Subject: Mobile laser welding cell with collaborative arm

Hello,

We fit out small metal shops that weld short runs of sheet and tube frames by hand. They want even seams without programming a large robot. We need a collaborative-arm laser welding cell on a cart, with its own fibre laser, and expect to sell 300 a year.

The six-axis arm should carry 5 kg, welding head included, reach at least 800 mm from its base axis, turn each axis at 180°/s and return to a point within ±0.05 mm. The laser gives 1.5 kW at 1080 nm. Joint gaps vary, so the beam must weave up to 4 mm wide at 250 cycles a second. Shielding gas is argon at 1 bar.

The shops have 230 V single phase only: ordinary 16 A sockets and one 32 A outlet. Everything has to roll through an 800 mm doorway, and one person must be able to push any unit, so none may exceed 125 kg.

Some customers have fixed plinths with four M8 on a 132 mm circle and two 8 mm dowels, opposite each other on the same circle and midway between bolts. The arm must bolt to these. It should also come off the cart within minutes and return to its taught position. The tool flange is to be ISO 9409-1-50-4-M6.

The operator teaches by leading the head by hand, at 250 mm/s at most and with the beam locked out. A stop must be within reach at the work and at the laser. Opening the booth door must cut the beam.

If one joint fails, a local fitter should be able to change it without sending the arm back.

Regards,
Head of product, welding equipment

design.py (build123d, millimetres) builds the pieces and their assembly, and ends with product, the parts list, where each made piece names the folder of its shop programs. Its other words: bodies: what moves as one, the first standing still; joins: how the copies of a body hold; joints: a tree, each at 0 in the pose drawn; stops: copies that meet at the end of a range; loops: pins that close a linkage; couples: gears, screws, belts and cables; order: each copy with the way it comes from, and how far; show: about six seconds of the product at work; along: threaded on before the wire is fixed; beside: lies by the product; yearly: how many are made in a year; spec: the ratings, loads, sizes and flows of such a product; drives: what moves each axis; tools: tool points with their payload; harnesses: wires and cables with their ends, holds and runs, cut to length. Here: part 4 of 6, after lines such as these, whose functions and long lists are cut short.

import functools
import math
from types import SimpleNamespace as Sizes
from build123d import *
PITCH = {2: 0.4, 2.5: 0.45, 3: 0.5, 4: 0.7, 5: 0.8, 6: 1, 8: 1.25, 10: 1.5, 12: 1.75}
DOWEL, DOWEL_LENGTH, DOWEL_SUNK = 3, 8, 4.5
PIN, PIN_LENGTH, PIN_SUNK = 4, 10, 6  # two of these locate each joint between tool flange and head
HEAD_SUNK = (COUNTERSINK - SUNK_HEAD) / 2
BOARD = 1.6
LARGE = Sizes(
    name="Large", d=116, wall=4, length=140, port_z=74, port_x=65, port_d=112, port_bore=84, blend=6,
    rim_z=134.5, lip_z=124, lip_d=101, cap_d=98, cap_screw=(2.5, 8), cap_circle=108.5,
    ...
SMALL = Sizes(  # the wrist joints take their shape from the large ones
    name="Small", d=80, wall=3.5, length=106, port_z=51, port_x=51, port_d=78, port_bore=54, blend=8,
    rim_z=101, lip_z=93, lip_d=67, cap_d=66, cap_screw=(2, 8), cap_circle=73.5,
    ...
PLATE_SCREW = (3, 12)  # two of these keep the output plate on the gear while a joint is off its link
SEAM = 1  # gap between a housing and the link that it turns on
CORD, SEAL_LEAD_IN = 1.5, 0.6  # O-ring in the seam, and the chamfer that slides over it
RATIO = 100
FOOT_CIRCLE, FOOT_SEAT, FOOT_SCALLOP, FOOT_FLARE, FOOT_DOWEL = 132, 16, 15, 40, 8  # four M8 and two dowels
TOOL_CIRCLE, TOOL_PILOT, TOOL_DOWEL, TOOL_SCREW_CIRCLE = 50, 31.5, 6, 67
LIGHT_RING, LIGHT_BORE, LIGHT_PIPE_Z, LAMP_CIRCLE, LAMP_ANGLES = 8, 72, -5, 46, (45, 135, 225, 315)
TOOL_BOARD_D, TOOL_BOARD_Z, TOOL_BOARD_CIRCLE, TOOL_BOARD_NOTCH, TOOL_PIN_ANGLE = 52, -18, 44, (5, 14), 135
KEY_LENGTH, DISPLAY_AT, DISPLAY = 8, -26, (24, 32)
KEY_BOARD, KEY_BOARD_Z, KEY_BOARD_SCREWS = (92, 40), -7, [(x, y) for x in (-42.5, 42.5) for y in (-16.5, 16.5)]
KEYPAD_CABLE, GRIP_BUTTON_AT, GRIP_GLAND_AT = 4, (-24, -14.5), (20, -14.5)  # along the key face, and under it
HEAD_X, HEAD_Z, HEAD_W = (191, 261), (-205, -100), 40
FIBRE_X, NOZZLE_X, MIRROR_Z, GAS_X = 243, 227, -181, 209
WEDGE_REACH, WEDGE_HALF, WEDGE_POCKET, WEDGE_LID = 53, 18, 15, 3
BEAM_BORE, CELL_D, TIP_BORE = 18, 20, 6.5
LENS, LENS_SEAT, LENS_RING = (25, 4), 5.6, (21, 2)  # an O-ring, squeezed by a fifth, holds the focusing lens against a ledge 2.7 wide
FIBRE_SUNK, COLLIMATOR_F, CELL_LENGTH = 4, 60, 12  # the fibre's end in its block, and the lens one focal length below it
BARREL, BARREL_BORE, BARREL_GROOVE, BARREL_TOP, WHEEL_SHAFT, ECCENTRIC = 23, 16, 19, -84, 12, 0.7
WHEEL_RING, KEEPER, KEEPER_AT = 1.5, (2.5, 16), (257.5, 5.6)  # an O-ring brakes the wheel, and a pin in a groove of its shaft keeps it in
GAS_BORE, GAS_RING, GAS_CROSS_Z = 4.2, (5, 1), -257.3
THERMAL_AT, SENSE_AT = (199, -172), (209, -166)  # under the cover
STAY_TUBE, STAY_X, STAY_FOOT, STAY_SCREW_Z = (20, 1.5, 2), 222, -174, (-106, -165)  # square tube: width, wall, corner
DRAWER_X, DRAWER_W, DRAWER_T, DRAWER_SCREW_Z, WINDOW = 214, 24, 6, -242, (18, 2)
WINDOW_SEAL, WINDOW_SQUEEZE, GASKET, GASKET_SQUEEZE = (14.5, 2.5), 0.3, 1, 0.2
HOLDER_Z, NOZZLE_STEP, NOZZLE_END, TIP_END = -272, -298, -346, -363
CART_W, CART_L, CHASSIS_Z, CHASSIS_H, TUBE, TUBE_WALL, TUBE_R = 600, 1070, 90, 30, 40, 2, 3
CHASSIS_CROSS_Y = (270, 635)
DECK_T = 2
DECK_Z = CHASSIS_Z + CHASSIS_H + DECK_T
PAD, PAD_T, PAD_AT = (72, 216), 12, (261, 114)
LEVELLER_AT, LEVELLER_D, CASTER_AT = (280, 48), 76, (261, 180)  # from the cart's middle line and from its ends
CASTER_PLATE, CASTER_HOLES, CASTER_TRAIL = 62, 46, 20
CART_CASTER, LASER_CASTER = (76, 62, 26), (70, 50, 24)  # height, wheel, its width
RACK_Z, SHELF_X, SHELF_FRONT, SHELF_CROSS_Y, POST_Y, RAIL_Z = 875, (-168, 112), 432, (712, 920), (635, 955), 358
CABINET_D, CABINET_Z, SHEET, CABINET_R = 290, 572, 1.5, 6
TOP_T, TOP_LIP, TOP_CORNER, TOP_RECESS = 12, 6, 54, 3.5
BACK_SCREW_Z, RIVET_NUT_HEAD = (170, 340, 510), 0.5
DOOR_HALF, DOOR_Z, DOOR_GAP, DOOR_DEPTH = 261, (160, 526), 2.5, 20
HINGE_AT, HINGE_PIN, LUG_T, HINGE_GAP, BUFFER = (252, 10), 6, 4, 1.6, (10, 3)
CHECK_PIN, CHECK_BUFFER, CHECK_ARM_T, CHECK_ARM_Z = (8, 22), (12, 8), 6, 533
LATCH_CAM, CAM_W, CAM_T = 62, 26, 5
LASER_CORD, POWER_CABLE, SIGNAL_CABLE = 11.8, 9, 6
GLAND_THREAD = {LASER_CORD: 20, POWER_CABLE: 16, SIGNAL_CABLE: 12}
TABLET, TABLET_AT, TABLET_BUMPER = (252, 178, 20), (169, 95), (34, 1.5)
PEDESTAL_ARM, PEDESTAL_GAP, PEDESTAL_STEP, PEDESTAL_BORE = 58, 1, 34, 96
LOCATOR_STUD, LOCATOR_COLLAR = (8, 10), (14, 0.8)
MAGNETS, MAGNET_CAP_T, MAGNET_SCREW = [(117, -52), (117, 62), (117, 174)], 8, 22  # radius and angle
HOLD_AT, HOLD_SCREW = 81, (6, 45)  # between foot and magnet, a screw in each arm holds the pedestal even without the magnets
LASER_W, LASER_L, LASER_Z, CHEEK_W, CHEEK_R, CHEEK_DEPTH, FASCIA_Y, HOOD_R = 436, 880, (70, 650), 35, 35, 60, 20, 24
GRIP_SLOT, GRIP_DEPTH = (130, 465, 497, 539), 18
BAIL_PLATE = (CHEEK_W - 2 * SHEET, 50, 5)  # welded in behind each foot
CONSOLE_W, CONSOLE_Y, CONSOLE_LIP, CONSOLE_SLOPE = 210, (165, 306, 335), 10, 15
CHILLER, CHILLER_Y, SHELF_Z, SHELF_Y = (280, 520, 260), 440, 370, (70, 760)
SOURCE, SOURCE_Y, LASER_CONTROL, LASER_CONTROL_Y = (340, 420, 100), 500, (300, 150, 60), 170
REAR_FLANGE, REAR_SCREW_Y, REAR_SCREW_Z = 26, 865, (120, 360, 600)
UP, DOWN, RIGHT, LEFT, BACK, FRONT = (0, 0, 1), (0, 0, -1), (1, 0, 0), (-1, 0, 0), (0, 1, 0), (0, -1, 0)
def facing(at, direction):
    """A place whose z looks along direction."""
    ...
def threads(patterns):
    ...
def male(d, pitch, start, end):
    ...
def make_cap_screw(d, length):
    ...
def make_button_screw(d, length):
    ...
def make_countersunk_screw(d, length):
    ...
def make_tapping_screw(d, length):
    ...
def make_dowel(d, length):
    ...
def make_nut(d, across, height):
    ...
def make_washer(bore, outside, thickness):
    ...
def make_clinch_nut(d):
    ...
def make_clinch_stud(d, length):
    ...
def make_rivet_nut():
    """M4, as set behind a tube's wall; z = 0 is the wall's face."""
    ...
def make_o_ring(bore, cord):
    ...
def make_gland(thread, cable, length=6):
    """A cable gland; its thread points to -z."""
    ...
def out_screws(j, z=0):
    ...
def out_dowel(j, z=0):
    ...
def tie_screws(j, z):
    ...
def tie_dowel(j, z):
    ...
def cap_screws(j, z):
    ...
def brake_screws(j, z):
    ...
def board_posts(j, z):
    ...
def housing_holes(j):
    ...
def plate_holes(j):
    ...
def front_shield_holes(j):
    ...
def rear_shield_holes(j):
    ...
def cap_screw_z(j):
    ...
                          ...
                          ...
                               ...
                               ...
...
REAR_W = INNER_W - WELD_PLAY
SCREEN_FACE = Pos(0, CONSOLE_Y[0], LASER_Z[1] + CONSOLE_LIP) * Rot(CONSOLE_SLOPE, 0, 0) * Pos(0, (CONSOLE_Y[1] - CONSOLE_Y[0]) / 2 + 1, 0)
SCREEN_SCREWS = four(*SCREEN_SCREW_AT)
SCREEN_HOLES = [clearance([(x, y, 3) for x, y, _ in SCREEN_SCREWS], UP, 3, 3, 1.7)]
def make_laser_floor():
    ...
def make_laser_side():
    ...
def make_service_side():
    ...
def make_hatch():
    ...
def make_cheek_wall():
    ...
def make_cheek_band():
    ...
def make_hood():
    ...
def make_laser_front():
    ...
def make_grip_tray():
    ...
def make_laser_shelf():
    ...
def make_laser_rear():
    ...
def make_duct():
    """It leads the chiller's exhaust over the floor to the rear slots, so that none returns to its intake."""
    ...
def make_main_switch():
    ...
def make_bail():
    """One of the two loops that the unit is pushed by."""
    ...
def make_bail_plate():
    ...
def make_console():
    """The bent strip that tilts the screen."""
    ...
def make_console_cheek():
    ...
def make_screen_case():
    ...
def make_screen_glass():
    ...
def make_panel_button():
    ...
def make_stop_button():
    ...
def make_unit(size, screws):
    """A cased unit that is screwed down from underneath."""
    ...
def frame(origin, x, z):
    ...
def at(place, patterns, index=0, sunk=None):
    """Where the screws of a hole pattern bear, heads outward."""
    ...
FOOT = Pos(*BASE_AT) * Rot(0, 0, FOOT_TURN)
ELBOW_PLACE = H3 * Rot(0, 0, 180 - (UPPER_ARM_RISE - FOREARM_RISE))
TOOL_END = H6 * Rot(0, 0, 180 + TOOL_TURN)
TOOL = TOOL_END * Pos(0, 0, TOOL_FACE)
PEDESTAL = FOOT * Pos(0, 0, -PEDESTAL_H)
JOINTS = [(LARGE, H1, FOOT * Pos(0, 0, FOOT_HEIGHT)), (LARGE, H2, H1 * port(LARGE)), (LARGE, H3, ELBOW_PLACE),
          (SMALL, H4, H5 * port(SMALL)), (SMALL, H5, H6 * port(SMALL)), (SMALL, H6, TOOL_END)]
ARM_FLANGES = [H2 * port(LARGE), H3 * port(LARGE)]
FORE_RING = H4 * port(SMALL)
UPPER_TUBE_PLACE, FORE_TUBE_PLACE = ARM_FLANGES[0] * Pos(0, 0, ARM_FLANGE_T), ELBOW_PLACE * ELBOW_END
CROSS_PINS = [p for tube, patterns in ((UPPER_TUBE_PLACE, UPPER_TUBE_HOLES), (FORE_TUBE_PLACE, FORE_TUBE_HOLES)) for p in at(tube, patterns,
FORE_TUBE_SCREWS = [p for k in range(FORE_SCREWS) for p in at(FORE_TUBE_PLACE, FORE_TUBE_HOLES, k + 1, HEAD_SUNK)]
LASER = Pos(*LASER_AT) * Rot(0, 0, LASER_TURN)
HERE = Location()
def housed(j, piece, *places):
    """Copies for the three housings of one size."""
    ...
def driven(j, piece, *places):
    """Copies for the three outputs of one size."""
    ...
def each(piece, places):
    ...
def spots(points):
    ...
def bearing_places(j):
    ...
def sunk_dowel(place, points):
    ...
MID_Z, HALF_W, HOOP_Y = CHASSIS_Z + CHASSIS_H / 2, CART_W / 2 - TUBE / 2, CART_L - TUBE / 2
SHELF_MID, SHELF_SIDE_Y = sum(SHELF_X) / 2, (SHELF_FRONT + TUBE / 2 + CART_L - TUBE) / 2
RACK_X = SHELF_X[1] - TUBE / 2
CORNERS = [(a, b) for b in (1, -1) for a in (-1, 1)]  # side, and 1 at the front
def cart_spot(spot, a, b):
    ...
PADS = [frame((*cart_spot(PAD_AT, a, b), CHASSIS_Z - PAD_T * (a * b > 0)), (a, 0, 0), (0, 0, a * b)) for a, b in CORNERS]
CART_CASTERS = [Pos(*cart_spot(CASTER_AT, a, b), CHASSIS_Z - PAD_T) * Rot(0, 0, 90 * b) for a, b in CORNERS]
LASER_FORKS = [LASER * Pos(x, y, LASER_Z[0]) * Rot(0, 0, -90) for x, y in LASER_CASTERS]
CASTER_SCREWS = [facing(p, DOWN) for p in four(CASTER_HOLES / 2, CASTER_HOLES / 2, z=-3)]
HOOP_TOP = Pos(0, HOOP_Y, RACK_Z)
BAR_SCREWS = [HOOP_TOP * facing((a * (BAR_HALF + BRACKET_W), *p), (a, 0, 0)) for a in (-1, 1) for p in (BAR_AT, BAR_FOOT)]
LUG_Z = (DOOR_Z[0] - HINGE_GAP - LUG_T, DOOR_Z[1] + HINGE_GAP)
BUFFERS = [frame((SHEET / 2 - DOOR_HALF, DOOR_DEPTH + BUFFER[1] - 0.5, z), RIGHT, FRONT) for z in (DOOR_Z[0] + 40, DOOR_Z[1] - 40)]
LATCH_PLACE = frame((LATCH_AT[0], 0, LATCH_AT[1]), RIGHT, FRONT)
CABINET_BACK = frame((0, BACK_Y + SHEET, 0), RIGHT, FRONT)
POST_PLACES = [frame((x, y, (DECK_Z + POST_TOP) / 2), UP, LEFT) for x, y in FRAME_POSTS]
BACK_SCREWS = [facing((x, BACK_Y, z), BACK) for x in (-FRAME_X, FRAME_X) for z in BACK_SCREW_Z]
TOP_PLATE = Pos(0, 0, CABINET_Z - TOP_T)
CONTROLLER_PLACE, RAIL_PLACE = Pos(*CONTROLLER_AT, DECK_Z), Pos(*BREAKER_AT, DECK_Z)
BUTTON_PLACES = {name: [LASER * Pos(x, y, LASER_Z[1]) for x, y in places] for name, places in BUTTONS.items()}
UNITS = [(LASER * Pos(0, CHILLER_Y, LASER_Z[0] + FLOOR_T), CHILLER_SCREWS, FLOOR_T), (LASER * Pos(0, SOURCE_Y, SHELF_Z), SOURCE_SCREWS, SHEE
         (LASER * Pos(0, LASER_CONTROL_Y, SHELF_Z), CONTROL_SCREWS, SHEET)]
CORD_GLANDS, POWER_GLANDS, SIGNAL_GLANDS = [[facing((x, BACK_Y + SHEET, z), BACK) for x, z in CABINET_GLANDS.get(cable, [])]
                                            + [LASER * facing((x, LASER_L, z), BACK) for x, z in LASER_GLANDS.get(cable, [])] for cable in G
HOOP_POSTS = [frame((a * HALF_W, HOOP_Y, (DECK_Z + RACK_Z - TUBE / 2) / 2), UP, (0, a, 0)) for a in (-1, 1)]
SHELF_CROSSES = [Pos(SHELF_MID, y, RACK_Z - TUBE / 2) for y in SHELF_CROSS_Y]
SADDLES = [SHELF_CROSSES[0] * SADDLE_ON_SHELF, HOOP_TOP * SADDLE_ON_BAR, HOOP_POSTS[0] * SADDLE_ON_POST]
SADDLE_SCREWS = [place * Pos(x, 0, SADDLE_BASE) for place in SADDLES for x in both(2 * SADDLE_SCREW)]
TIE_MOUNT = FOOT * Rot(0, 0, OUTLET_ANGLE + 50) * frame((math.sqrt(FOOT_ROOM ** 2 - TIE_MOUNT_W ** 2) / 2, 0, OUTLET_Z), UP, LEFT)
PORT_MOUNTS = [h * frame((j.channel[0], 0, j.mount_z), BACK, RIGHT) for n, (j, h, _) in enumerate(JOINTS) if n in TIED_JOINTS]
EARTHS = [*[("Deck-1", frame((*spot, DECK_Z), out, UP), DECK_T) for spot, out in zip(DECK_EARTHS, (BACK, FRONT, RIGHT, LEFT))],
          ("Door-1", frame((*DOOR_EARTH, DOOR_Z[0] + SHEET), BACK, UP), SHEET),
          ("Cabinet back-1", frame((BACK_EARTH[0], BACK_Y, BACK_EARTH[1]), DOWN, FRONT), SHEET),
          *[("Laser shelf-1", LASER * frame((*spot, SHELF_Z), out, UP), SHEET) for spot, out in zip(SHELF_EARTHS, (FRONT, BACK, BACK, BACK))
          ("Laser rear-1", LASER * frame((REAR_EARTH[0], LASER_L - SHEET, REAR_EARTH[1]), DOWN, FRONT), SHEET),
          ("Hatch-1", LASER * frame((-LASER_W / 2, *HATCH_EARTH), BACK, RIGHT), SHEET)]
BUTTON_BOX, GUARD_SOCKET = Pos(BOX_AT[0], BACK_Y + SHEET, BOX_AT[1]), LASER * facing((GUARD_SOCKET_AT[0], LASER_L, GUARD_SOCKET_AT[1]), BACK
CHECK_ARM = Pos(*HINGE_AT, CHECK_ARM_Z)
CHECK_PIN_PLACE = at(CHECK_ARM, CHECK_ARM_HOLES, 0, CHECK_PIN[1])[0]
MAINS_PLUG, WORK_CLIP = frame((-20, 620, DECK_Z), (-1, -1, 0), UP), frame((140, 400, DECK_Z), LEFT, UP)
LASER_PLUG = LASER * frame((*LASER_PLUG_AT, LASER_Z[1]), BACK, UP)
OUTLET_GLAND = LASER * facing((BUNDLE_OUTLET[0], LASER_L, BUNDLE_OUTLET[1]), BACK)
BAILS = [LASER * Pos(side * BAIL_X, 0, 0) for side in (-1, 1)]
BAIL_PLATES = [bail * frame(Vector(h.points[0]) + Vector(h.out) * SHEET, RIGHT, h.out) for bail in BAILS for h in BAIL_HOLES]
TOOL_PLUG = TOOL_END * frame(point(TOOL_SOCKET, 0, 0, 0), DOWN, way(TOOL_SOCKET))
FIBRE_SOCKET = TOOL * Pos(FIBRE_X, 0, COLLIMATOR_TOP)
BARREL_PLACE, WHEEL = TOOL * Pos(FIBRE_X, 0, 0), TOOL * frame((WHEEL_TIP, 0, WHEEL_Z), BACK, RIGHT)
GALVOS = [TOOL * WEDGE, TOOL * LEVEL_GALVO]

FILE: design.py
TOOL_PINS = [*at(TOOL, HANDLE_HOLES, 6, PIN_SUNK), *at(TOOL, HANDLE_HOLES, 7, PIN_SUNK), *at(TOOL, HEAD_PIN_HOLES, 0, PIN_SUNK)]
HOSE_FITTINGS = [TOOL * Pos(*p) for p in GAS_HOLE.points + WATER_PORTS]
THERMAL_SWITCH, SENSE_SCREW = [TOOL * frame((x, HEAD_W / 2, z), UP, BACK) for x, z in (THERMAL_AT, SENSE_AT)]
STAY = TOOL * frame((STAY_X, -(HEAD_W + STAY_TUBE[0]) / 2, STAY_MIDDLE), UP, FRONT)


def wheel_place(fork, size):
    return fork * Pos(CASTER_TRAIL, 0, size[1] / 2 - size[0]) * Rot(90, 0, 0)


def side_plane(x):
    return LASER * frame((x, 0, 0), BACK, RIGHT)


if __name__ == "__main__":
    assembly = Compound(children=[
        *housed(LARGE, make_large_housing()),  # Large housing
        *driven(LARGE, make_large_output_plate()),  # Large output plate
        *driven(LARGE, make_large_cable_tube()),  # Large cable tube
        *housed(LARGE, make_large_front_shield()),  # Large front shield
        *housed(LARGE, make_large_rear_shield()),  # Large rear shield
        *housed(LARGE, make_large_motor_shaft()),  # Large motor shaft
        *housed(LARGE, make_large_drive_board(), Pos(0, 0, LARGE.board_z)),  # Large drive board
        *housed(LARGE, make_large_cap()),  # Large cap
        *housed(LARGE, make_large_cap_ring()),  # Large cap ring
        *driven(LARGE, make_outer_race(LARGE)),  # Large outer race
        *housed(LARGE, make_inner_race(LARGE)),  # Large inner race
        *driven(LARGE, make_flexspline(LARGE)),  # Large flexspline
        *housed(LARGE, make_circular_spline(LARGE)),  # Large circular spline
        *housed(LARGE, make_wave_generator(LARGE)),  # Large wave generator
        *housed(LARGE, make_stator(LARGE)),  # Large stator
        *housed(LARGE, make_rotor(LARGE)),  # Large rotor
        *housed(LARGE, make_bearing_inner(LARGE), *bearing_places(LARGE)),  # Large bearing inner
        *housed(LARGE, make_bearing_outer(LARGE), *bearing_places(LARGE)),  # Large bearing outer
        *housed(LARGE, make_wave_washer(LARGE)),  # Large wave washer
        *housed(LARGE, make_lip_seal(LARGE)),  # Large lip seal
        *driven(LARGE, make_o_ring(LARGE.seam_ring + 0.4, CORD), Pos(0, 0, (LARGE.plate_z + SEAM) / 2)),  # Large seam seal
        *housed(LARGE, make_brake(LARGE)),  # Large brake
        *housed(LARGE, make_brake_disc(LARGE)),  # Large brake disc
        *housed(LARGE, make_motor_ring(LARGE)),  # Large motor encoder
        *driven(LARGE, make_output_ring(LARGE)),  # Large output encoder
        *driven(LARGE, make_countersunk_screw(*PLATE_SCREW), *at(HERE, plate_holes(LARGE), 2, HEAD_SUNK)),  # Large plate screw
        *housed(LARGE, make_board_post(LARGE), *spots(board_posts(LARGE, LARGE.flange_z))),  # Large board post
        *driven(LARGE, make_cap_screw(LARGE.screw, LARGE.out_length), *spots(out_screws(LARGE, LARGE.outer_z))),  # Large output screw
        *housed(LARGE, make_cap_screw(LARGE.screw, LARGE.spline_length), *at(HERE, front_shield_holes(LARGE))),  # Large spline screw
        *housed(LARGE, make_cap_screw(LARGE.screw, LARGE.tie_length), *spots(tie_screws(LARGE, LARGE.flange_z))),  # Large tie screw
        *housed(LARGE, make_cap_screw(*LARGE.brake_screw), *spots(brake_screws(LARGE, brake_screw_z(LARGE)))),  # Large brake screw
        *housed(LARGE, make_cap_screw(LARGE.post[0], 6), *spots(board_posts(LARGE, LARGE.board_z + BOARD))),  # Large board screw
        *housed(LARGE, make_cap_screw(*LARGE.cap_screw), *spots(cap_screws(LARGE, cap_screw_z(LARGE)))),  # Large cap screw
        *housed(SMALL, make_small_housing()),  # Small housing
        *driven(SMALL, make_small_output_plate()),  # Small output plate
        *driven(SMALL, make_small_cable_tube()),  # Small cable tube
        *housed(SMALL, make_small_front_shield()),  # Small front shield
        *housed(SMALL, make_small_rear_shield()),  # Small rear shield
        *housed(SMALL, make_small_motor_shaft()),  # Small motor shaft
        *housed(SMALL, make_small_drive_board(), Pos(0, 0, SMALL.board_z)),  # Small drive board
        *housed(SMALL, make_small_cap()),  # Small cap
        *housed(SMALL, make_small_cap_ring()),  # Small cap ring
        *driven(SMALL, make_outer_race(SMALL)),  # Small outer race
        *housed(SMALL, make_inner_race(SMALL)),  # Small inner race
        *driven(SMALL, make_flexspline(SMALL)),  # Small flexspline
        *housed(SMALL, make_circular_spline(SMALL)),  # Small circular spline
        *housed(SMALL, make_wave_generator(SMALL)),  # Small wave generator
        *housed(SMALL, make_stator(SMALL)),  # Small stator
        *housed(SMALL, make_rotor(SMALL)),  # Small rotor
        *housed(SMALL, make_bearing_inner(SMALL), *bearing_places(SMALL)),  # Small bearing inner
        *housed(SMALL, make_bearing_outer(SMALL), *bearing_places(SMALL)),  # Small bearing outer
        *housed(SMALL, make_wave_washer(SMALL)),  # Small wave washer
        *housed(SMALL, make_lip_seal(SMALL)),  # Small lip seal
        *driven(SMALL, make_o_ring(SMALL.seam_ring + 0.4, CORD), Pos(0, 0, (SMALL.plate_z + SEAM) / 2)),  # Small seam seal
        *housed(SMALL, make_brake(SMALL)),  # Small brake
        *housed(SMALL, make_brake_disc(SMALL)),  # Small brake disc
        *housed(SMALL, make_motor_ring(SMALL)),  # Small motor encoder
        *driven(SMALL, make_output_ring(SMALL)),  # Small output encoder
        *driven(SMALL, make_countersunk_screw(*PLATE_SCREW), *at(HERE, plate_holes(SMALL), 2, HEAD_SUNK)),  # Small plate screw
        *housed(SMALL, make_board_post(SMALL), *spots(board_posts(SMALL, SMALL.flange_z))),  # Small board post
        *driven(SMALL, make_cap_screw(SMALL.screw, SMALL.out_length), *spots(out_screws(SMALL, SMALL.outer_z))),  # Small output screw
        *housed(SMALL, make_cap_screw(SMALL.screw, SMALL.spline_length), *at(HERE, front_shield_holes(SMALL))),  # Small spline screw
        *housed(SMALL, make_cap_screw(SMALL.screw, SMALL.tie_length), *spots(tie_screws(SMALL, SMALL.flange_z))),  # Small tie screw
        *housed(SMALL, make_cap_screw(*SMALL.brake_screw), *spots(brake_screws(SMALL, brake_screw_z(SMALL)))),  # Small brake screw
        *housed(SMALL, make_cap_screw(SMALL.post[0], 6), *spots(board_posts(SMALL, SMALL.board_z + BOARD))),  # Small board screw
        *housed(SMALL, make_cap_screw(*SMALL.cap_screw), *spots(cap_screws(SMALL, cap_screw_z(SMALL)))),  # Small cap screw
        *[p * make_dowel(DOWEL, DOWEL_LENGTH) for j, _, o in JOINTS for p in sunk_dowel(o, out_dowel(j))],  # Output dowel
        *[p * make_dowel(DOWEL, DOWEL_LENGTH) for j, h, _ in JOINTS for p in sunk_dowel(h, tie_dowel(j, j.seat_z[0]))],  # Shield dowel
        *[p * make_dowel(DOWEL, DOWEL_LENGTH) for j, o in zip((LARGE, LARGE, SMALL), (*ARM_FLANGES, FORE_RING)) for p in sunk_dowel(o, out_dowel(j))],  # Flange dowel
        FOOT * make_foot(),  # Foot-1
        *each(make_cap_screw(8, 30), at(FOOT, FOOT_HOLES, 2)),  # Foot bolt
        *each(make_dowel(FOOT_DOWEL, 20), [FOOT * Pos(x, y, -12) for x, y, _ in FOOT_DOWELS]),  # Foot dowel
        FOOT * OUTLET * make_base_socket(),  # Base socket-1
        FOOT * OUTLET * make_base_plug(),  # Base plug-1
        *each(make_arm_flange(), ARM_FLANGES),  # Arm flange
        *each(make_cap_screw(4, 12), [p for flange in ARM_FLANGES for p in at(flange, ARM_FLANGE_HOLES)]),  # Arm flange screw
        UPPER_TUBE_PLACE * make_upper_arm_tube(),  # Upper arm tube-1
        *each(make_band(), ARM_FLANGES),  # Band
        ELBOW_PLACE * make_elbow(),  # Elbow-1
        FORE_TUBE_PLACE * make_forearm_tube(),  # Forearm tube-1
        *each(make_dowel(DOWEL, DOWEL_LENGTH), CROSS_PINS),  # Cross pin
        *each(make_countersunk_screw(3, 8), FORE_TUBE_SCREWS),  # Forearm tube screw
        FORE_RING * make_forearm_ring(),  # Forearm ring-1
        *each(make_cap_screw(3, 10), at(FORE_RING, FORE_RING_HOLES)),  # Forearm screw
        TOOL_END * make_tool_body(),  # Tool body-1
        TOOL_END * make_light_ring(),  # Light ring-1
        *each(make_light_pipe(), [TOOL_END * Rot(0, 0, angle) for angle in LAMP_ANGLES]),  # Light pipe
        TOOL_END * make_tool_flange(),  # Tool flange-1
        *each(make_dowel(DOWEL, DOWEL_LENGTH), at(TOOL_END, TOOL_BODY_HOLES, 3, DOWEL_SUNK)),  # Tool flange dowel
        *each(make_cap_screw(3, 10), at(TOOL_END, TOOL_FLANGE_HOLES, 2)),  # Tool flange screw
        TOOL_END * Pos(0, 0, TOOL_BOARD_Z) * make_tool_board(),  # Tool board-1
        *each(make_board_post(TOOL_POST), at(TOOL_END, TOOL_FLANGE_HOLES, 3)),  # Tool board post
        *each(make_cap_screw(2.5, 6), at(TOOL_END * Pos(0, 0, TOOL_BOARD_Z), TOOL_BOARD_HOLES)),  # Tool board screw
        TOOL_END * TOOL_SOCKET * make_m12_socket(),  # Signal socket-1
        TOOL * HEAD_SOCKET * make_m12_socket(),  # Head socket-1
        TOOL_PLUG * make_m12_angled_plug(),  # Keypad plug-1
        *each(make_push_button(), [TOOL_END * TOOL_BUTTON]),  # Tool button
        TOOL * make_adapter(),  # Adapter-1
        *each(make_cap_screw(6, 12), at(TOOL, ADAPTER_HOLES)),  # Adapter screw
        TOOL * Pos(TOOL_CIRCLE / 2, 0, -7) * make_dowel(TOOL_DOWEL, 12),  # Adapter dowel-1
        TOOL * make_handle(),  # Handle-1
        *each(make_cap_screw(5, 12), at(TOOL, ADAPTER_HOLES, 2)),  # Handle screw
        TOOL * KEY_FACE * make_key_plate(),  # Key plate-1
        *each(make_button_screw(3, 6), at(TOOL * KEY_FACE, KEY_PLATE_HOLES)),  # Key plate screw
        TOOL * KEY_FACE * make_key_mat(),  # Key mat-1
        TOOL * KEY_FACE * Pos(0, 0, KEY_BOARD_Z) * make_key_board(),  # Key board-1
        *each(make_cap_screw(2.5, 6), at(TOOL * KEY_FACE * Pos(0, 0, KEY_BOARD_Z), KEY_BOARD_HOLES)),  # Key board screw
        TOOL * KEY_FACE * Pos(DISPLAY_AT, 0, KEY_BOARD_Z + BOARD) * make_display(),  # Display-1
        TOOL * GRIP_BUTTON * make_push_button(14),  # Grip button-1
        TOOL * GRIP_GLAND * make_gland(12, KEYPAD_CABLE, 5),  # Grip gland-1
        TOOL * make_head_mount(),  # Head mount-1
        *each(make_button_screw(6, 16), at(TOOL, MOUNT_HOLES)),  # Mount screw
        *each(make_dowel(PIN, PIN_LENGTH), TOOL_PINS),  # Tool dowel
        *each(make_thumb_screw(6, 25, 11, 20), at(TOOL, MOUNT_HOLES, 1)),  # Head thumb screw
        TOOL * make_head_body(),  # Head body-1
        TOOL * make_head_cover(),  # Head cover-1
        *each(make_cap_screw(2.5, 20), at(TOOL, COVER_HOLES)),  # Cover screw
        TOOL * WEDGE * Pos(0, 0, WEDGE_REACH) * make_wedge_lid(),  # Wedge lid-1
        *each(make_button_screw(2.5, 8), at(TOOL * WEDGE * Pos(0, 0, WEDGE_REACH), LID_HOLES)),  # Lid screw
        *each(make_galvanometer(), GALVOS),  # Galvanometer
        *each(make_mirror(), GALVOS),  # Mirror
        *each(make_set_screw(3, 10), [TOOL * p * Pos(0, 0, -2) for p in GALVO_CLAMPS]),  # Galvanometer screw
        THERMAL_SWITCH * make_thermal_switch(),  # Thermal switch-1
        *each(make_button_screw(3, 6), [p * Pos(0, 0, 0.8) for p in (THERMAL_SWITCH, SENSE_SCREW)]),  # Terminal screw
        TOOL * make_collimator_block(),  # Collimator block-1
        *each(make_cap_screw(3, 30), at(TOOL, COLLIMATOR_HOLES, 2)),  # Collimator screw
        BARREL_PLACE * make_lens_barrel(),  # Lens barrel-1
        BARREL_PLACE * Pos(0, 0, CELL_Z) * make_optic(CELL_D, CELL_LENGTH),  # Collimator-1
        WHEEL * make_focus_wheel(),  # Focus wheel-1
        *each(make_dowel(DOWEL, DOWEL_LENGTH), at(WHEEL, WHEEL_HOLES, 2, WHEEL_HOLES[2].depth)),  # Eccentric pin
        WHEEL * Pos(0, 0, WHEEL_COLLAR - 0.42 * WHEEL_RING) * make_o_ring(WHEEL_SHAFT, WHEEL_RING),  # Wheel ring-1
        *each(make_dowel(*KEEPER), at(TOOL, COLLIMATOR_HOLES, 4, KEEPER[1])),  # Keeper pin
        WHEEL * Pos(0, 0, WHEEL_FACE) * make_wheel_disc(),  # Wheel disc-1
        WHEEL * Pos(0, 0, WHEEL_FACE + SHEET) * make_button_screw(3, 6),  # Wheel screw-1
        FIBRE_SOCKET * make_fibre_socket(),  # Fibre socket-1
        FIBRE_SOCKET * make_fibre_plug(),  # Fibre plug-1
        TOOL * HEAD_SOCKET * make_m12_plug(),  # Head plug-1
        STAY * make_conduit_stay(),  # Conduit stay-1
        *each(make_button_screw(5, 12), at(STAY, STAY_HOLES, 2)),  # Stay screw
        TOOL * make_conduit_clamp(),  # Conduit clamp-1
        *each(make_button_screw(4, 10), at(STAY, STAY_HOLES, 3)),  # Clamp screw
        TOOL * make_cuff(),  # Cuff-1
        *each(make_hose_fitting(), HOSE_FITTINGS),  # Hose fitting
        TOOL * WATER_PLUG * make_set_screw(6, 6),  # Water plug-1
        TOOL * GAS_PLUG * make_set_screw(4, 3),  # Gas plug-1
        *each(make_o_ring(*GAS_RING), at(TOOL, FOCUS_HOLES, 1, GAS_SEAT[1] / 2) + at(TOOL, HOLDER_HOLES, 3, GAS_SEAT[1] / 2)),  # Gas ring
        TOOL * make_focus_block(),  # Focus block-1
        *each(make_dowel(DOWEL, DOWEL_LENGTH), at(TOOL, FOCUS_HOLES, 4, DOWEL_SUNK) + at(TOOL, FOCUS_HOLES, 5, DOWEL_SUNK)),  # Focus dowel
        TOOL * Pos(NOZZLE_X, 0, HEAD_Z[0] - (LENS[1] + LENS_SEAT) / 2) * make_o_ring(*LENS_RING),  # Lens ring-1
        TOOL * Pos(NOZZLE_X, 0, HEAD_Z[0] - LENS[1]) * make_optic(*LENS),  # Focus lens-1
        TOOL * make_window_drawer(),  # Window drawer-1
        TOOL * Pos(NOZZLE_X, 0, WINDOW_Z) * make_optic(*WINDOW),  # Window-1
        TOOL * Pos(NOZZLE_X, 0, WINDOW_Z) * make_window_seal(),  # Window seal-1
        TOOL * frame((DRAWER_FRONT - GASKET, 0, 0), BACK, RIGHT) * make_drawer_gasket(),  # Drawer gasket-1

        *each(make_thumb_screw(3, 8, 9, 10), at(TOOL, DRAWER_HOLES, 1)),  # Drawer screw
        TOOL * make_nozzle_holder(),  # Nozzle holder-1
        *each(make_cap_screw(3, 60), at(TOOL, HOLDER_HOLES, 2)),  # Nozzle screw
        TOOL * Pos(NOZZLE_X, 0, HOLDER_Z) * make_nozzle_tube(),  # Nozzle tube-1
        TOOL * Pos(NOZZLE_X, 0, NOZZLE_END) * make_nozzle_tip(),  # Nozzle tip-1
        PEDESTAL * make_pedestal(),  # Pedestal-1
        *each(make_magnet_body(), [PEDESTAL * p for p in MAGNET_PLACES]),  # Magnet
        *each(make_magnet_cap(), [PEDESTAL * p for p in MAGNET_PLACES]),  # Magnet cap
        *each(make_magnet_knob(), [PEDESTAL * p * Rot(0, 0, 135) for p in MAGNET_PLACES]),  # Magnet knob
        *each(make_cap_screw(4, 20), [PEDESTAL * p * Pos(x, y, z + MAGNET_CAP_T - 3.5) for p in MAGNET_PLACES for x, y, z in MAGNET_SCREWS]),  # Magnet screw
        *each(make_locator(), [PEDESTAL * Pos(*p) for p in LOCATORS]),  # Locating pin
        *each(make_nut(LOCATOR_STUD[0], 13, 6.8), [PEDESTAL * Pos(x, y, -TOP_T - 6.8) for x, y, _ in LOCATORS]),  # Locating nut
        *each(make_cap_screw(*HOLD_SCREW), [PEDESTAL * Pos(x, y, PEDESTAL_STEP) for x, y, _ in HOLDS]),  # Pedestal screw

        *each(make_chassis_side(), [frame((a * HALF_W, CART_L / 2, MID_Z), (0, -a, 0), UP) for a in (-1, 1)]),  # Chassis side
        *each(make_chassis_end(), [frame((0, y, MID_Z), x, UP) for y, x in ((TUBE / 2, LEFT), (HOOP_Y, RIGHT))]),  # Chassis end
        *each(make_chassis_cross(), [Pos(0, y, MID_Z) for y in CHASSIS_CROSS_Y]),  # Chassis cross
        *each(make_wheel_pad(), PADS),  # Wheel pad
        Pos(0, 0, DECK_Z - DECK_T) * make_deck(),  # Deck-1
        *each(make_hoop_post(), HOOP_POSTS),  # Hoop post
        frame((0, HOOP_Y, RACK_Z - TUBE / 2), RIGHT, FRONT) * make_hoop_bar(),  # Hoop bar-1
        *each(make_shelf_side(), [frame((SHELF_MID + a * (SHELF_W - TUBE) / 2, SHELF_SIDE_Y, RACK_Z - TUBE / 2), FRONT, (0, 0, a)) for a in (-1, 1)]),  # Shelf side
        frame((SHELF_MID, SHELF_FRONT + TUBE / 2, RACK_Z - TUBE / 2), LEFT, UP) * make_shelf_front(),  # Shelf front-1
        *each(make_shelf_cross(), SHELF_CROSSES),  # Shelf cross
        *each(make_rack_post(), [frame((RACK_X, y, (DECK_Z + SHELF_Z0) / 2), UP, RIGHT) for y in POST_Y]),  # Rack post
        frame((RACK_X, sum(POST_Y) / 2, RAIL_Z), BACK, UP) * make_rack_rail(),  # Rack rail-1
        *each(make_front_post(), POST_PLACES[:2]),  # Front post
        *each(make_rear_post(), POST_PLACES[2:]),  # Rear post
        *each(make_rivet_nut(), [p * Pos(0, 0, -RIVET_NUT_HEAD) for p in BACK_SCREWS]),  # Back nut
        *each(make_frame_cap(), [Pos(x, y, POST_TOP) for x, y in FRAME_POSTS]),  # Frame cap
        HERE * make_cabinet_shell(),  # Cabinet shell-1
        *each(make_side_panel(), [HERE, Pos(0, CABINET_D, 0) * Rot(0, 0, 180)]),  # Side panel
        *each(make_hinge_lug(), [Pos(*HINGE_AT, z) for z in LUG_Z]),  # Hinge lug
        *each(make_dowel(HINGE_PIN, 12), [Pos(*HINGE_AT, z) for z in (LUG_Z[0], LUG_Z[1] + LUG_T - 12)]),  # Hinge pin
        Pos(*HINGE_AT, DOOR_Z[0] - HINGE_GAP) * make_washer(6.4, 12, HINGE_GAP),  # Hinge washer-1
        *each(make_door_stop(), [p * Pos(DOOR_HALF - POST_FACE - SHEET / 2, 0, -LUG_T) for p in BUFFERS]),  # Door stop
        *each(make_buffer(), [p * Rot(180, 0, 0) for p in BUFFERS]),  # Door buffer
        HERE * make_door(),  # Door-1
        Pos(*HINGE_AT, DOOR_Z[1] - SHEET - LUG_T) * make_door_check(),  # Door check-1
        CHECK_ARM * make_check_arm(),  # Check arm-1
        CHECK_PIN_PLACE * make_dowel(*CHECK_PIN),  # Check pin-1
        CHECK_PIN_PLACE * Pos(0, 0, 1.5) * make_washer(CHECK_PIN[0] - 0.3, *CHECK_BUFFER),  # Check buffer-1
        LATCH_PLACE * make_latch_case(),  # Latch case-1
        LATCH_PLACE * make_latch_handle(),  # Latch handle-1
        LATCH_PLACE * Pos(0, 0, -CAM_DEPTH - CAM_T) * make_latch_cam(),  # Latch cam-1
        *each(make_button_screw(3, 5), [LATCH_PLACE * facing((u, v, -SHEET), DOWN) for u, v in LATCH_SCREWS]),  # Latch screw
        LATCH_PLACE * facing((0, 0, -CAM_DEPTH - CAM_T), DOWN) * make_thumb_screw(5, 8, 14, 4),  # Cam screw-1
        CABINET_BACK * make_cabinet_back(),  # Cabinet back-1
        *each(make_button_screw(4, 12), [p * Pos(0, 0, SHEET) for p in BACK_SCREWS]),  # Back screw
        BUTTON_BOX * make_button_box(),  # Button box-1
        *each(make_box_magnet(), [BUTTON_BOX * p for p in BOX_MAGNET_PLACES]),  # Box magnet
        BUTTON_BOX * BOX_STOP * make_box_stop(),  # Box stop button-1
        BUTTON_BOX * BOX_KEY * make_mode_key(),  # Mode key-1
        TOP_PLATE * make_top_plate(),  # Top plate-1
        *each(make_button_screw(6, 16), [Pos(x, y, CABINET_Z - TOP_RECESS) for x, y in FRAME_POSTS]),  # Top screw
        HOOP_TOP * make_push_bar(),  # Push bar-1
        *each(make_bar_bracket(), [HOOP_TOP * Pos(a * BRACKET_X, 0, 0) for a in (-1, 1)]),  # Bar bracket
        *each(make_washer(6.4, 12, 1.6), BAR_SCREWS),  # Bar washer
        *each(make_button_screw(6, 40), [p * Pos(0, 0, 1.6) for p in BAR_SCREWS]),  # Bar screw
        *each(make_cap_screw(6, 16), [HOOP_TOP * facing((a * BRACKET_X, y, -TUBE_WALL), DOWN) for a in (-1, 1) for y in BRACKET_SCREW_Y]),  # Bracket screw
        *each(make_leveller(), [Pos(*cart_spot(LEVELLER_AT, a, b), 0) for a, b in CORNERS]),  # Leveller
        *each(make_leveller_sole(), [Pos(*cart_spot(LEVELLER_AT, a, b), 0) for a, b in CORNERS]),  # Leveller sole
        *each(make_nut(12, 18, 6), [Pos(*cart_spot(LEVELLER_AT, a, b), CHASSIS_Z - PAD_T - 6) for a, b in CORNERS]),  # Leveller nut
        *each(make_caster_fork(CART_CASTER), CART_CASTERS),  # Cart caster
        *each(make_caster_wheel(CART_CASTER), [wheel_place(fork, CART_CASTER) for fork in CART_CASTERS]),  # Cart wheel
        *each(make_button_screw(6, 10), [fork * p for fork in CART_CASTERS + LASER_FORKS for p in CASTER_SCREWS]),  # Caster screw
        CONTROLLER_PLACE * make_controller(),  # Controller-1
        RAIL_PLACE * make_din_rail(),  # Rail-1
        RAIL_PLACE * make_breaker(),  # Breaker-1
        *each(make_button_screw(4, 6), [CONTROLLER_PLACE * Pos(x, y, 2) for x, y, _ in CONTROLLER_SCREWS] + [RAIL_PLACE * Pos(x, y, 1) for x, y in BREAKER_SCREWS]),  # Deck screw
        *each(make_clinch_nut(4), [facing((x, y, DECK_Z - DECK_T), DOWN) for x, y in DECK_NUTS]),  # Deck nut
        *each(make_clinch_stud(4, 12), [place * Pos(0, 0, -thickness) for _, place, thickness in EARTHS]),  # Earth stud
        *each(make_washer(4.3, 8, 0.5), [place for _, place, _ in EARTHS]),  # Earth lock washer
        *each(make_nut(4, 7, 3.2), [place * Pos(0, 0, 1.3) for _, place, _ in EARTHS]),  # Earth nut
        *each(make_gland(GLAND_THREAD[LASER_CORD], LASER_CORD, 8), CORD_GLANDS),  # Cord gland
        *each(make_nut(GLAND_THREAD[LASER_CORD], 24, 4), [p * Pos(0, 0, -SHEET - 4) for p in CORD_GLANDS]),  # Cord gland nut
        *each(make_gland(GLAND_THREAD[POWER_CABLE], POWER_CABLE, 8), POWER_GLANDS),  # Power gland
        *each(make_nut(GLAND_THREAD[POWER_CABLE], 20, 4), [p * Pos(0, 0, -SHEET - 4) for p in POWER_GLANDS]),  # Power gland nut
        *each(make_gland(GLAND_THREAD[SIGNAL_CABLE], SIGNAL_CABLE, 8), SIGNAL_GLANDS),  # Signal gland
        *each(make_nut(GLAND_THREAD[SIGNAL_CABLE], 16, 4), [p * Pos(0, 0, -SHEET - 4) for p in SIGNAL_GLANDS]),  # Signal gland nut
        *each(make_tie_mount(), [TIE_MOUNT, *PORT_MOUNTS]),  # Tie mount
        *each(make_tie_saddle(), SADDLES),  # Tie saddle
        *each(make_tapping_screw(2.9, 9.5), SADDLE_SCREWS),  # Saddle screw
        MAINS_PLUG * make_mains_plug(),  # Mains plug-1
        WORK_CLIP * make_work_clip(),  # Work clip-1
        LASER_PLUG * make_laser_plug(),  # Laser plug-1
        Pos(*TABLET_AT, CABINET_Z) * make_tablet_case(),  # Tablet case-1
        Pos(*TABLET_AT, CABINET_Z + TABLET[2] - 3) * make_tablet_screen(),  # Tablet screen-1
        LASER * Pos(0, 0, LASER_Z[0]) * make_laser_floor(),  # Laser floor-1
        *each(make_clinch_nut(6), at(LASER * Pos(0, 0, LASER_Z[0]), FLOOR_HOLES)),  # Floor nut
        side_plane(INNER_W / 2) * make_laser_side(),  # Laser side-1
        side_plane(-LASER_W / 2) * make_service_side(),  # Service side-1
        side_plane(-LASER_W / 2 - SHEET) * make_hatch(),  # Hatch-1
        *each(make_clinch_nut(4), [LASER * facing((-INNER_W / 2, y, z), RIGHT) for y, z in HATCH_SCREWS]),  # Hatch nut
        *each(make_button_screw(4, 6), [LASER * facing((-LASER_W / 2 - SHEET, y, z), LEFT) for y, z in HATCH_SCREWS]),  # Hatch screw
        *each(make_cheek_wall(), [side_plane(-HOOD_W / 2 - SHEET), side_plane(HOOD_W / 2)]),  # Cheek wall
        *each(make_cheek_band(), BAILS),  # Cheek band
        LASER * make_hood(),  # Hood-1
        LASER * make_laser_front(),  # Laser front-1
        *each(make_grip_tray(), [LASER * frame((a * w / 2, sum(GRIP_SLOT[:2]) / 2, sum(GRIP_SLOT[2:]) / 2), (0, a, 0), UP) for a, w in ((-1, LASER_W), (1, INNER_W))]),  # Grip tray
        LASER * make_laser_shelf(),  # Laser shelf-1
        LASER * make_laser_rear(),  # Laser rear-1
        LASER * make_duct(),  # Duct-1
        GUARD_SOCKET * make_m12_socket(),  # Guard socket-1
        GUARD_SOCKET * Pos(0, 0, -SHEET - 3) * make_nut(12, 15, 3),  # Guard socket nut-1
        LASER * SWITCH_FACE * make_main_switch(),  # Main switch-1
        *each(make_clinch_nut(4), [LASER * SWITCH_FACE * facing((x, y, -SHEET), DOWN) for x, y, _ in SWITCH_SCREWS]),  # Switch nut
        *each(make_button_screw(4, 8), [LASER * SWITCH_FACE * Pos(x, y, 3) for x, y, _ in SWITCH_SCREWS]),  # Switch screw
        *each(make_clinch_nut(4), [LASER * facing((a * (REAR_W / 2 - SHEET), REAR_SCREW_Y, z), (-a, 0, 0)) for a in (-1, 1) for z in REAR_SCREW_Z]),  # Rear nut
        *each(make_button_screw(4, 6), [LASER * facing((a * LASER_W / 2, REAR_SCREW_Y, z), (a, 0, 0)) for a in (-1, 1) for z in REAR_SCREW_Z]),  # Rear screw
        *each(make_bail(), BAILS),  # Bail
        *each(make_bail_plate(), BAIL_PLATES),  # Bail plate
        *each(make_button_screw(6, 16), [p * Pos(0, 0, BAIL_PLATE[2]) for p in BAIL_PLATES]),  # Bail screw
        LASER * make_console(),  # Console-1
        *each(make_console_cheek(), [side_plane(-CONSOLE_W / 2), side_plane(CONSOLE_W / 2 - SHEET)]),  # Console cheek
        LASER * SCREEN_FACE * make_screen_case(),  # Screen case-1
        LASER * SCREEN_FACE * make_screen_glass(),  # Screen glass-1
        *each(make_clinch_nut(3), [LASER * SCREEN_FACE * facing((x, y, -SHEET), DOWN) for x, y, _ in SCREEN_SCREWS]),  # Screen nut
        *each(make_button_screw(3, 6), at(LASER * SCREEN_FACE, SCREEN_HOLES)),  # Screen screw
        *each(make_panel_button(), BUTTON_PLACES["Blue button"]),  # Blue button
        *each(make_panel_button(), BUTTON_PLACES["Yellow button"]),  # Yellow button
        *each(make_panel_button(), BUTTON_PLACES["Armed lamp"]),  # Armed lamp
        *each(make_panel_button(), BUTTON_PLACES["Emission lamp"]),  # Emission lamp
        *each(make_stop_button(), BUTTON_PLACES["Stop button"]),  # Stop button
        *each(make_panel_button(), BUTTON_PLACES["Key switch"]),  # Key switch
        *each(make_nut(22, 25, 4), [p * Pos(0, 0, -SHEET - 4) for places in BUTTON_PLACES.values() for p in places]),  # Button nut
        *each(make_caster_fork(LASER_CASTER, brake=True), LASER_FORKS),  # Laser caster
        *each(make_caster_wheel(LASER_CASTER), [wheel_place(fork, LASER_CASTER) for fork in LASER_FORKS]),  # Laser wheel
        UNITS[0][0] * make_unit(CHILLER, CHILLER_SCREWS),  # Chiller-1
        UNITS[1][0] * make_unit(SOURCE, SOURCE_SCREWS),  # Laser source-1
        UNITS[2][0] * make_unit(LASER_CONTROL, CONTROL_SCREWS),  # Laser control-1
        *each(make_button_screw(6, 12), [place * facing((x, y, -under), DOWN) for place, screws, under in UNITS for x, y, _ in screws]),  # Unit screw
        OUTLET_GLAND * make_gland(50, 43, 10),  # Bundle gland-1
        OUTLET_GLAND * Pos(0, 0, -SHEET - 6) * make_nut(50, 58, 6),  # Bundle nut-1
    ])


# ================================================================ the product
ALUMINIUM, CASTING, STEEL, TIN = "aluminium 6061-T6", "aluminium A356", "mild steel S235", "steel DC01"
WHITE, BLACK, SILVER = "#efefec paint", "#1d1d1f paint", "aluminium"


def made(name, material, finish, patterns=(), **more):
    listed = threads(patterns) + more.pop("threads", [])
    return {name: {"folder": name.lower().replace(" ", "_"), "material": material, "finish": finish, **({"threads": listed} if listed else {}), **more}}


def bought(name, sold_as, finish=None, grams=None, material=None, listed=(), **more):
    return {name: {key: value for key, value in dict(bought=sold_as, finish=finish, grams=grams, material=material, threads=list(listed),
                                                     **more).items() if value}}


def screws(standard, finish=None, **sizes):
    return {key: value for name, size in sizes.items() for key, value in bought(name.replace("_", " "), f"{standard} {size}", finish).items()}


def female(d, pitch, z0, z1):
    return {"male": False, "d": d, "pitch": pitch, "from": (0, 0, z1), "to": (0, 0, z0)}


def stud(d, pitch, z0, z1=0):
    return male(d, pitch, (0, 0, z1), (0, 0, z0))


def joint_pieces(j, gear, motor, brake, bearing, grams):
    n = j.name
    reducer = f"strain wave reducer {gear}-{RATIO}-2SH with crossed roller bearing"
    return {
        **made(f"{n} housing", CASTING, WHITE, housing_holes(j)), **made(f"{n} output plate", ALUMINIUM, SILVER),
        **made(f"{n} cable tube", "stainless steel 304", "stainless steel"),
        **made(f"{n} front shield", ALUMINIUM, SILVER, front_shield_holes(j)), **made(f"{n} rear shield", ALUMINIUM, SILVER, rear_shield_holes(j)),
        **made(f"{n} motor shaft", "alloy steel 42CrMo4", "steel"), **made(f"{n} drive board", "FR4", "green plastic"),
        **made(f"{n} cap", "ABS", "#efefec plastic"), **made(f"{n} cap ring", ALUMINIUM, "#e8481c paint"),
        **bought(f"{n} outer race", reducer, "steel", grams[0], "steel", threads(outer_race_holes(j))),
        **bought(f"{n} inner race", reducer, "steel", grams[1], "steel", threads(inner_race_holes(j))),
        **bought(f"{n} flexspline", reducer, "steel", grams[2], "steel"), **bought(f"{n} circular spline", reducer, "blackened steel", grams[3], "steel"),
        **bought(f"{n} wave generator", reducer, "steel", grams[4], "steel"),
        **bought(f"{n} stator", motor, "copper", grams[5], "steel"), **bought(f"{n} rotor", motor, "blackened steel", grams[6], "steel"),
        **bought(f"{n} bearing inner", f"BEARING {bearing}"), **bought(f"{n} bearing outer", f"BEARING {bearing}"),
        **bought(f"{n} wave washer", f"wave spring washer for bearing {bearing}", "blackened steel", None, "spring steel", flexible=True),
        **bought(f"{n} lip seal", f"shaft seal {j.bearing[0]} x {j.seal[0]} x {j.seal[1]} NBR", "black rubber", 2, "rubber NBR"),
        **bought(f"{n} seam seal", f"O-ring {j.seam_ring} x {CORD} NBR", "black rubber", 1, "rubber NBR"),
        **bought(f"{n} brake", brake, "blackened steel", grams[7], "steel"), **bought(f"{n} brake disc", brake, "brown plastic", grams[8], "steel"),
        **bought(f"{n} motor encoder", f"magnetic encoder ring {j.motor_track[1]} mm on hub", "dark grey plastic", grams[9], "aluminium"),
        **bought(f"{n} output encoder", f"magnetic encoder ring {j.out_track[1]} x {j.tube[0]} on hub", "dark grey plastic", grams[10], "aluminium"),
        **screws("ISO10642", **{f"{n} plate screw": "M{}x{}".format(*PLATE_SCREW)}),
        **bought(f"{n} board post", f"hexagon spacer M{j.post[0]} x {j.board_z - j.flange_z}, male and female", "brass", None, "brass",
                 [stud(j.post[0], PITCH[j.post[0]], -4.5), *threads(post_holes(j))]),
        **screws("ISO4762", **{f"{n} output screw": f"M{j.screw}x{j.out_length}", f"{n} spline screw": f"M{j.screw}x{j.spline_length}",
                               f"{n} tie screw": f"M{j.screw}x{j.tie_length}",
                               f"{n} brake screw": "M{}x{}".format(*j.brake_screw), f"{n} board screw": f"M{j.post[0]}x6",
                               f"{n} cap screw": "M{}x{}".format(*j.cap_screw)})}


LATCH_NAME, TABLET_NAME, SCREEN_NAME = "flush quarter-turn panel latch", "10 inch tablet in rugged case", "7 inch touch panel 24 V 5 W"
BOX_NAME = "hand-held button box with emergency stop, teach and auto key switch, two channels each, with magnet back and lead, 24 V"
MAGNET_SWITCH, LEVELLER = "switch head with knob for a switchable magnet", "levelling foot 76 mm, M12, with rubber sole"
GALVANOMETER, FIBRE_COUPLING = "galvanometer motor 15 V 1 A with 12 mm mirror", "water-cooled QBH fibre connector with bayonet socket"
PIECES = {
    **joint_pieces(LARGE, "SHG-25", "frameless servo motor 69 x 25, 48 V 400 W, 1.25 N m", "spring-applied brake 48 V 8 W, 2 N m", 6805,
                   (400, 370, 180, 185, 165, 330, 105, 330, 20, 25, 10)),
    **joint_pieces(SMALL, "SHG-14", "frameless servo motor 50 x 15, 48 V 100 W, 0.27 N m", "spring-applied brake 48 V 4 W, 0.4 N m", 6803,
                   (160, 115, 55, 38, 42, 105, 32, 105, 8, 12, 6)),
    **screws("ISO2338", Output_dowel="3x8", Shield_dowel="3x8", Flange_dowel="3x8", Foot_dowel="8x20", Adapter_dowel="6x12", Hinge_pin="6x12",
             Cross_pin="3x8", Tool_flange_dowel="3x8", Tool_dowel="4x10", Focus_dowel="3x8", Eccentric_pin="3x8", Keeper_pin="2.5x16", Check_pin="8x22"),
    **screws("ISO4762", "zinc steel", Foot_bolt="M8x30"), **screws("ISO7380", "stainless steel", Key_plate_screw="M3x6"),
    **screws("ISO4762", Arm_flange_screw="M4x12", Forearm_screw="M3x10", Tool_flange_screw="M3x10", Tool_board_screw="M2.5x6",
             Adapter_screw="M6x12", Handle_screw="M5x12",
             Key_board_screw="M2.5x6", Cover_screw="M2.5x20", Collimator_screw="M3x30", Nozzle_screw="M3x60", Magnet_screw="M4x20", Pedestal_screw="M6x45",
             Bracket_screw="M6x16"),
    **screws("ISO7380", Lid_screw="M2.5x8", Wheel_screw="M3x6", Latch_screw="M3x5", Back_screw="M4x12", Top_screw="M6x16",
             Caster_screw="M6x10", Deck_screw="M4x6",
             Bail_screw="M6x16", Unit_screw="M6x12", Mount_screw="M6x16", Terminal_screw="M3x6", Stay_screw="M5x12", Clamp_screw="M4x10"),
    **screws("ISO7380", "blackened steel", Bar_screw="M6x40", Screen_screw="M3x6", Rear_screw="M4x6", Hatch_screw="M4x6", Switch_screw="M4x8"),
    **screws("ISO4026", Galvanometer_screw="M3x10", Gas_plug="M4x3"), **screws("ISO4026", "stainless steel", Water_plug="M6x6"),
    **screws("ISO10642", Forearm_tube_screw="M3x8"),
    **screws("ISO4035", Leveller_nut="M12"), **screws("ISO4032", Earth_nut="M4"),
    **screws("STUD", Earth_stud="M4x12"), **screws("NYLON", Hinge_washer="M6"), **screws("FOOT", Door_buffer="10x3"),
    **bought("Back nut", "blind rivet nut M4, small head", "zinc steel", 1.2, "steel", [female(4, 0.7, -10, -4)], set=True),
    **screws("CLINCH", Rear_nut="M4", Deck_nut="M4", Floor_nut="M6", Screen_nut="M3", Hatch_nut="M4", Switch_nut="M4"),
    **screws("ISO7089", "blackened steel", Bar_washer="M6"),
    **bought("Earth lock washer", "serrated lock washer DIN 6798 A 4.3", "zinc steel", 0.2, "steel"),
    # arm
    **made("Foot", ALUMINIUM, WHITE, FOOT_HOLES), **made("Arm flange", ALUMINIUM, SILVER), **made("Upper arm tube", ALUMINIUM, WHITE),
    **made("Band", "silicone", "#6b6f78 rubber"),
    **made("Elbow", CASTING, WHITE, ELBOW_HOLES), **made("Forearm tube", ALUMINIUM, WHITE), **made("Forearm ring", ALUMINIUM, SILVER, FORE_RING_HOLES),
    **made("Tool body", ALUMINIUM, SILVER, TOOL_BODY_HOLES), **made("Light ring", "acrylic", "clear"),
    **made("Tool flange", ALUMINIUM, SILVER, TOOL_FLANGE_HOLES), **made("Tool board", "FR4", "green plastic"),
    **bought("Light pipe", "right-angle light pipe 3 mm", "clear", 0.2, "PC"),
    **bought("Tool board post", "hexagon spacer M2.5 x 18, male and female", "brass", None, "brass",
             [stud(2.5, PITCH[2.5], -4.5), *threads(post_holes(TOOL_POST))]),
    **bought("Base socket", "M17 panel socket, 4 pins, 63 V 14 A", "chrome", 25, "brass", [stud(16, 1.5, -10), stud(17, 1, 11, 3)]),
    **bought("Base plug", "M17 cable plug, 4 pins, 63 V 14 A", "black plastic", 35, "PA6", [female(17, 1, 4, 11)]),
    **bought("Signal socket", "M12 panel socket, 8 pins", "chrome", 12, "brass", [stud(12, 1, -7), stud(12, 1, 11, 3)]),
    **bought("Keypad plug", "M12 angled plug, 8 pins", "black plastic", 15, "PA6", [female(12, 1, 4, 11)]),
    **bought("Tool button", "sealed push button 12 mm, 24 V", "black plastic", 6, "PA6", [stud(12, 1, -8)]),
    # handle and head
    **made("Adapter", ALUMINIUM, BLACK), **made("Handle", ALUMINIUM, BLACK, HANDLE_HOLES), **made("Key plate", "aluminium 5052-H32", BLACK),
    **made("Key mat", "silicone", "grey rubber"),
    **made("Key board", "FR4", "green plastic"), **bought("Display", "OLED display module 1.3 inch 3.3 V", "#16224d plastic", 6, "glass"),
    **bought("Grip button", "sealed push button 12 mm, 24 V, tall", "black plastic", 8, "PA6", [stud(12, 1, -8)]),
    **bought("Grip gland", "cable gland M12, short", "black plastic", 4, "PA6", [stud(12, 1.5, -5)]),
    **made("Head mount", "phenolic laminate", "#b9bbbd paint"),

    **made("Head body", ALUMINIUM, SILVER, HEAD_HOLES), **made("Head cover", ALUMINIUM, SILVER, COVER_HOLES),
    **made("Wedge lid", "aluminium 5052-H32", SILVER),
    **bought("Head thumb screw", "knurled thumb screw M6 x 25, tall head with hexagon socket", "stainless steel", None, "stainless steel 304",
             [stud(6, 1, -25)]),
    **bought("Drawer screw", "knurled thumb screw M3 x 8 with hexagon socket", "stainless steel", None, "stainless steel 304", [stud(3, 0.5, -8)]),
    **bought("Galvanometer", GALVANOMETER, "blackened steel", 35, "steel", threads(GALVO_HOLES)), **bought("Mirror", GALVANOMETER, "chrome", 1, "glass"),
    **made("Collimator block", ALUMINIUM, SILVER, COLLIMATOR_HOLES),
    **bought("Collimator", "collimating lens in cell, 20 mm, f 60, 1080 nm", "clear", 14, "glass"),
    **made("Lens barrel", ALUMINIUM, SILVER), **bought("Wheel ring", f"O-ring {WHEEL_SHAFT} x {WHEEL_RING} FKM", "black rubber", 0.1, "rubber FKM"),
    **made("Focus wheel", ALUMINIUM, SILVER, WHEEL_HOLES), **made("Wheel disc", "aluminium 5052-H32", BLACK),
    **bought("Fibre socket", FIBRE_COUPLING, "stainless steel", 170, "stainless steel 304", [stud(24, 1, -6)]),
    **bought("Fibre plug", FIBRE_COUPLING, "stainless steel", 110, "stainless steel 304"),
    **bought("Head socket", "M12 panel socket, 17 pins", "chrome", 12, "brass", [stud(12, 1, -7), stud(12, 1, 11, 3)]),
    **bought("Head plug", "M12 cable plug, 17 pins", "black plastic", 20, "PA6", [female(12, 1, 4, 11)]),
    **bought("Hose fitting", "push-in fitting M6 for 6 mm hose", "chrome", 6, "brass", [stud(6, 1, -5)]),
    **bought("Thermal switch", "bimetal thermal switch with lug, opens at 60 C, 24 V 1 A", "chrome", 1, "brass"),
    **made("Conduit stay", "aluminium 6063-T6", BLACK),
    **bought("Conduit clamp", "hinged clamp for 42 mm corrugated conduit", "black plastic", 22, "PA6", threads(CLAMP_HOLES)),
    **bought("Gas ring", "O-ring {} x {} FKM".format(*GAS_RING), "black rubber", 0.05, "rubber FKM"),
    **bought("Window seal", "seal ring for an 18 mm protective window, FKM", "black rubber", 0.4, "rubber FKM"), **made("Drawer gasket", "silicone", "grey rubber"),
    **made("Cuff", "foam", "black rubber"), **made("Focus block", ALUMINIUM, SILVER, FOCUS_HOLES),
    **bought("Focus lens", "focusing lens 25 mm, f 160, 1080 nm", "clear", 4, "glass"), **made("Window drawer", ALUMINIUM, SILVER),
    **bought("Lens ring", "O-ring {} x {} FKM".format(*LENS_RING), "black rubber", 0.4, "rubber FKM"),
    **bought("Window", "protective window 18 x 2, fused silica", "clear", 1, "glass"), **made("Nozzle holder", ALUMINIUM, SILVER, HOLDER_HOLES),
    **made("Nozzle tube", "stainless steel 303", "stainless steel", NOZZLE_HOLES, threads=[stud(16, 1, 8, 2)]),
    **made("Nozzle tip", "copper", "copper", threads=[stud(10, 1, 7, 2)]),
    # cart
    **made("Pedestal", ALUMINIUM, SILVER, PEDESTAL_HOLES), **screws("ISO4032", Locating_nut="M8"),
    **bought("Locating pin", "locating pin 10 mm with tapered nose, collar and M8 stud, hardened", "steel", None, "steel",
             [stud(LOCATOR_STUD[0], PITCH[LOCATOR_STUD[0]], -TOP_T - LOCATOR_STUD[1], 1 - TOP_T)]),
    **bought("Magnet", "switchable magnet 54 x 54, 1.8 kN", "stainless steel", 530, "steel", threads(MAGNET_HOLES)),
    **bought("Magnet cap", MAGNET_SWITCH, "#a01828 paint", 55, "aluminium"), **bought("Magnet knob", MAGNET_SWITCH, "black plastic", 20, "PA6"),
    **{key: value for name in TUBES for key, value in made(name, STEEL, WHITE, TUBE_HOLES.get(name, [])).items()},
    **made("Wheel pad", STEEL, WHITE, PAD_HOLES), **made("Deck", TIN, WHITE), **made("Frame cap", STEEL, WHITE, FRAME_CAP_HOLES),
    **made("Cabinet shell", TIN, WHITE), **made("Side panel", TIN, WHITE), **made("Door check", STEEL, WHITE), **made("Check arm", STEEL, WHITE),
    **bought("Check buffer", "rubber sleeve 8 x 12 x 8, NBR", "black rubber", 0.6, "rubber NBR"),
    **made("Hinge lug", STEEL, WHITE), **made("Door stop", STEEL, WHITE), **made("Door", TIN, WHITE), **made("Cabinet back", TIN, WHITE),
    **made("Latch cam", STEEL, "zinc steel"),
    **bought("Latch case", LATCH_NAME, "chrome", 150, "zinc", threads(LATCH_HOLES)),
    **bought("Latch handle", LATCH_NAME, "chrome", 60, "zinc", threads(SPINDLE_HOLES)),
    **bought("Cam screw", "flat-head screw M5 x 8 with hexagon socket", "zinc steel", None, "steel", [stud(5, 0.8, -8)]),
    **made("Top plate", STEEL, "steel", TOP_HOLES), **made("Push bar", "aluminium 6063-T6", SILVER, BAR_HOLES),
    **made("Bar bracket", "acetal (POM)", "black plastic", BRACKET_HOLES),
    **bought("Leveller", LEVELLER, "stainless steel", 260, "steel", [stud(12, 1.75, CHASSIS_Z + 12, 30)]),
    **bought("Leveller sole", LEVELLER, "black rubber", 15, "rubber NBR"),
    **bought("Guard socket", "M12 panel socket, 8 pins, with dust cap", "chrome", 12, "brass", [stud(12, 1, -7)]),
    **bought("Guard socket nut", "lock nut M12 x 1", "chrome", 2, "brass", [female(12, 1, 0, 3)]),
    **bought("Cart caster", "swivel caster 62 mm, 100 kg", "blackened steel", 300, "steel"),
    **bought("Cart wheel", "swivel caster 62 mm, 100 kg", "black plastic", 90, "PA6"),
    **bought("Controller", "cobot controller with 48 V 1500 W supply, fuse, fan, router and two-channel safety module for stop, mode and speed, 230 V",
             "dark grey paint", 5500, "steel"),
    **bought("Button box", BOX_NAME, "dark grey plastic", 220, "ABS"), **bought("Box stop button", BOX_NAME, "#b01830 plastic", 10, "PA6"),
    **bought("Mode key", BOX_NAME, "chrome", 15, "brass"), **bought("Box magnet", BOX_NAME, "chrome", 14, "neodymium"),
    **bought("Rail", "top-hat rail 35 x 7.5 x 90", "zinc steel", 30, "steel"),
    **bought("Breaker", "circuit breaker 2-pole 230 V 10 A", "light grey plastic", 200, "PA6"),
    **bought("Cord gland", "cable gland M20", "black plastic", 11, "PA6", [stud(20, 1.5, -8)]),
    **bought("Cord gland nut", "lock nut M20 x 1.5", "black plastic", 2, "PA6", [female(20, 1.5, 0, 4)]),
    **bought("Power gland", "cable gland M16", "black plastic", 8, "PA6", [stud(16, 1.5, -8)]),
    **bought("Power gland nut", "lock nut M16 x 1.5", "black plastic", 2, "PA6", [female(16, 1.5, 0, 4)]),
    **bought("Signal gland", "cable gland M12", "black plastic", 5, "PA6", [stud(12, 1.5, -8)]),
    **bought("Signal gland nut", "lock nut M12 x 1.5", "black plastic", 1, "PA6", [female(12, 1.5, 0, 4)]),
    **bought("Tie saddle", "cable tie saddle 32 x 14 for two screws", "black plastic", 2, "PA6"), **screws("TAPPING", Saddle_screw="2.9x9.5"),
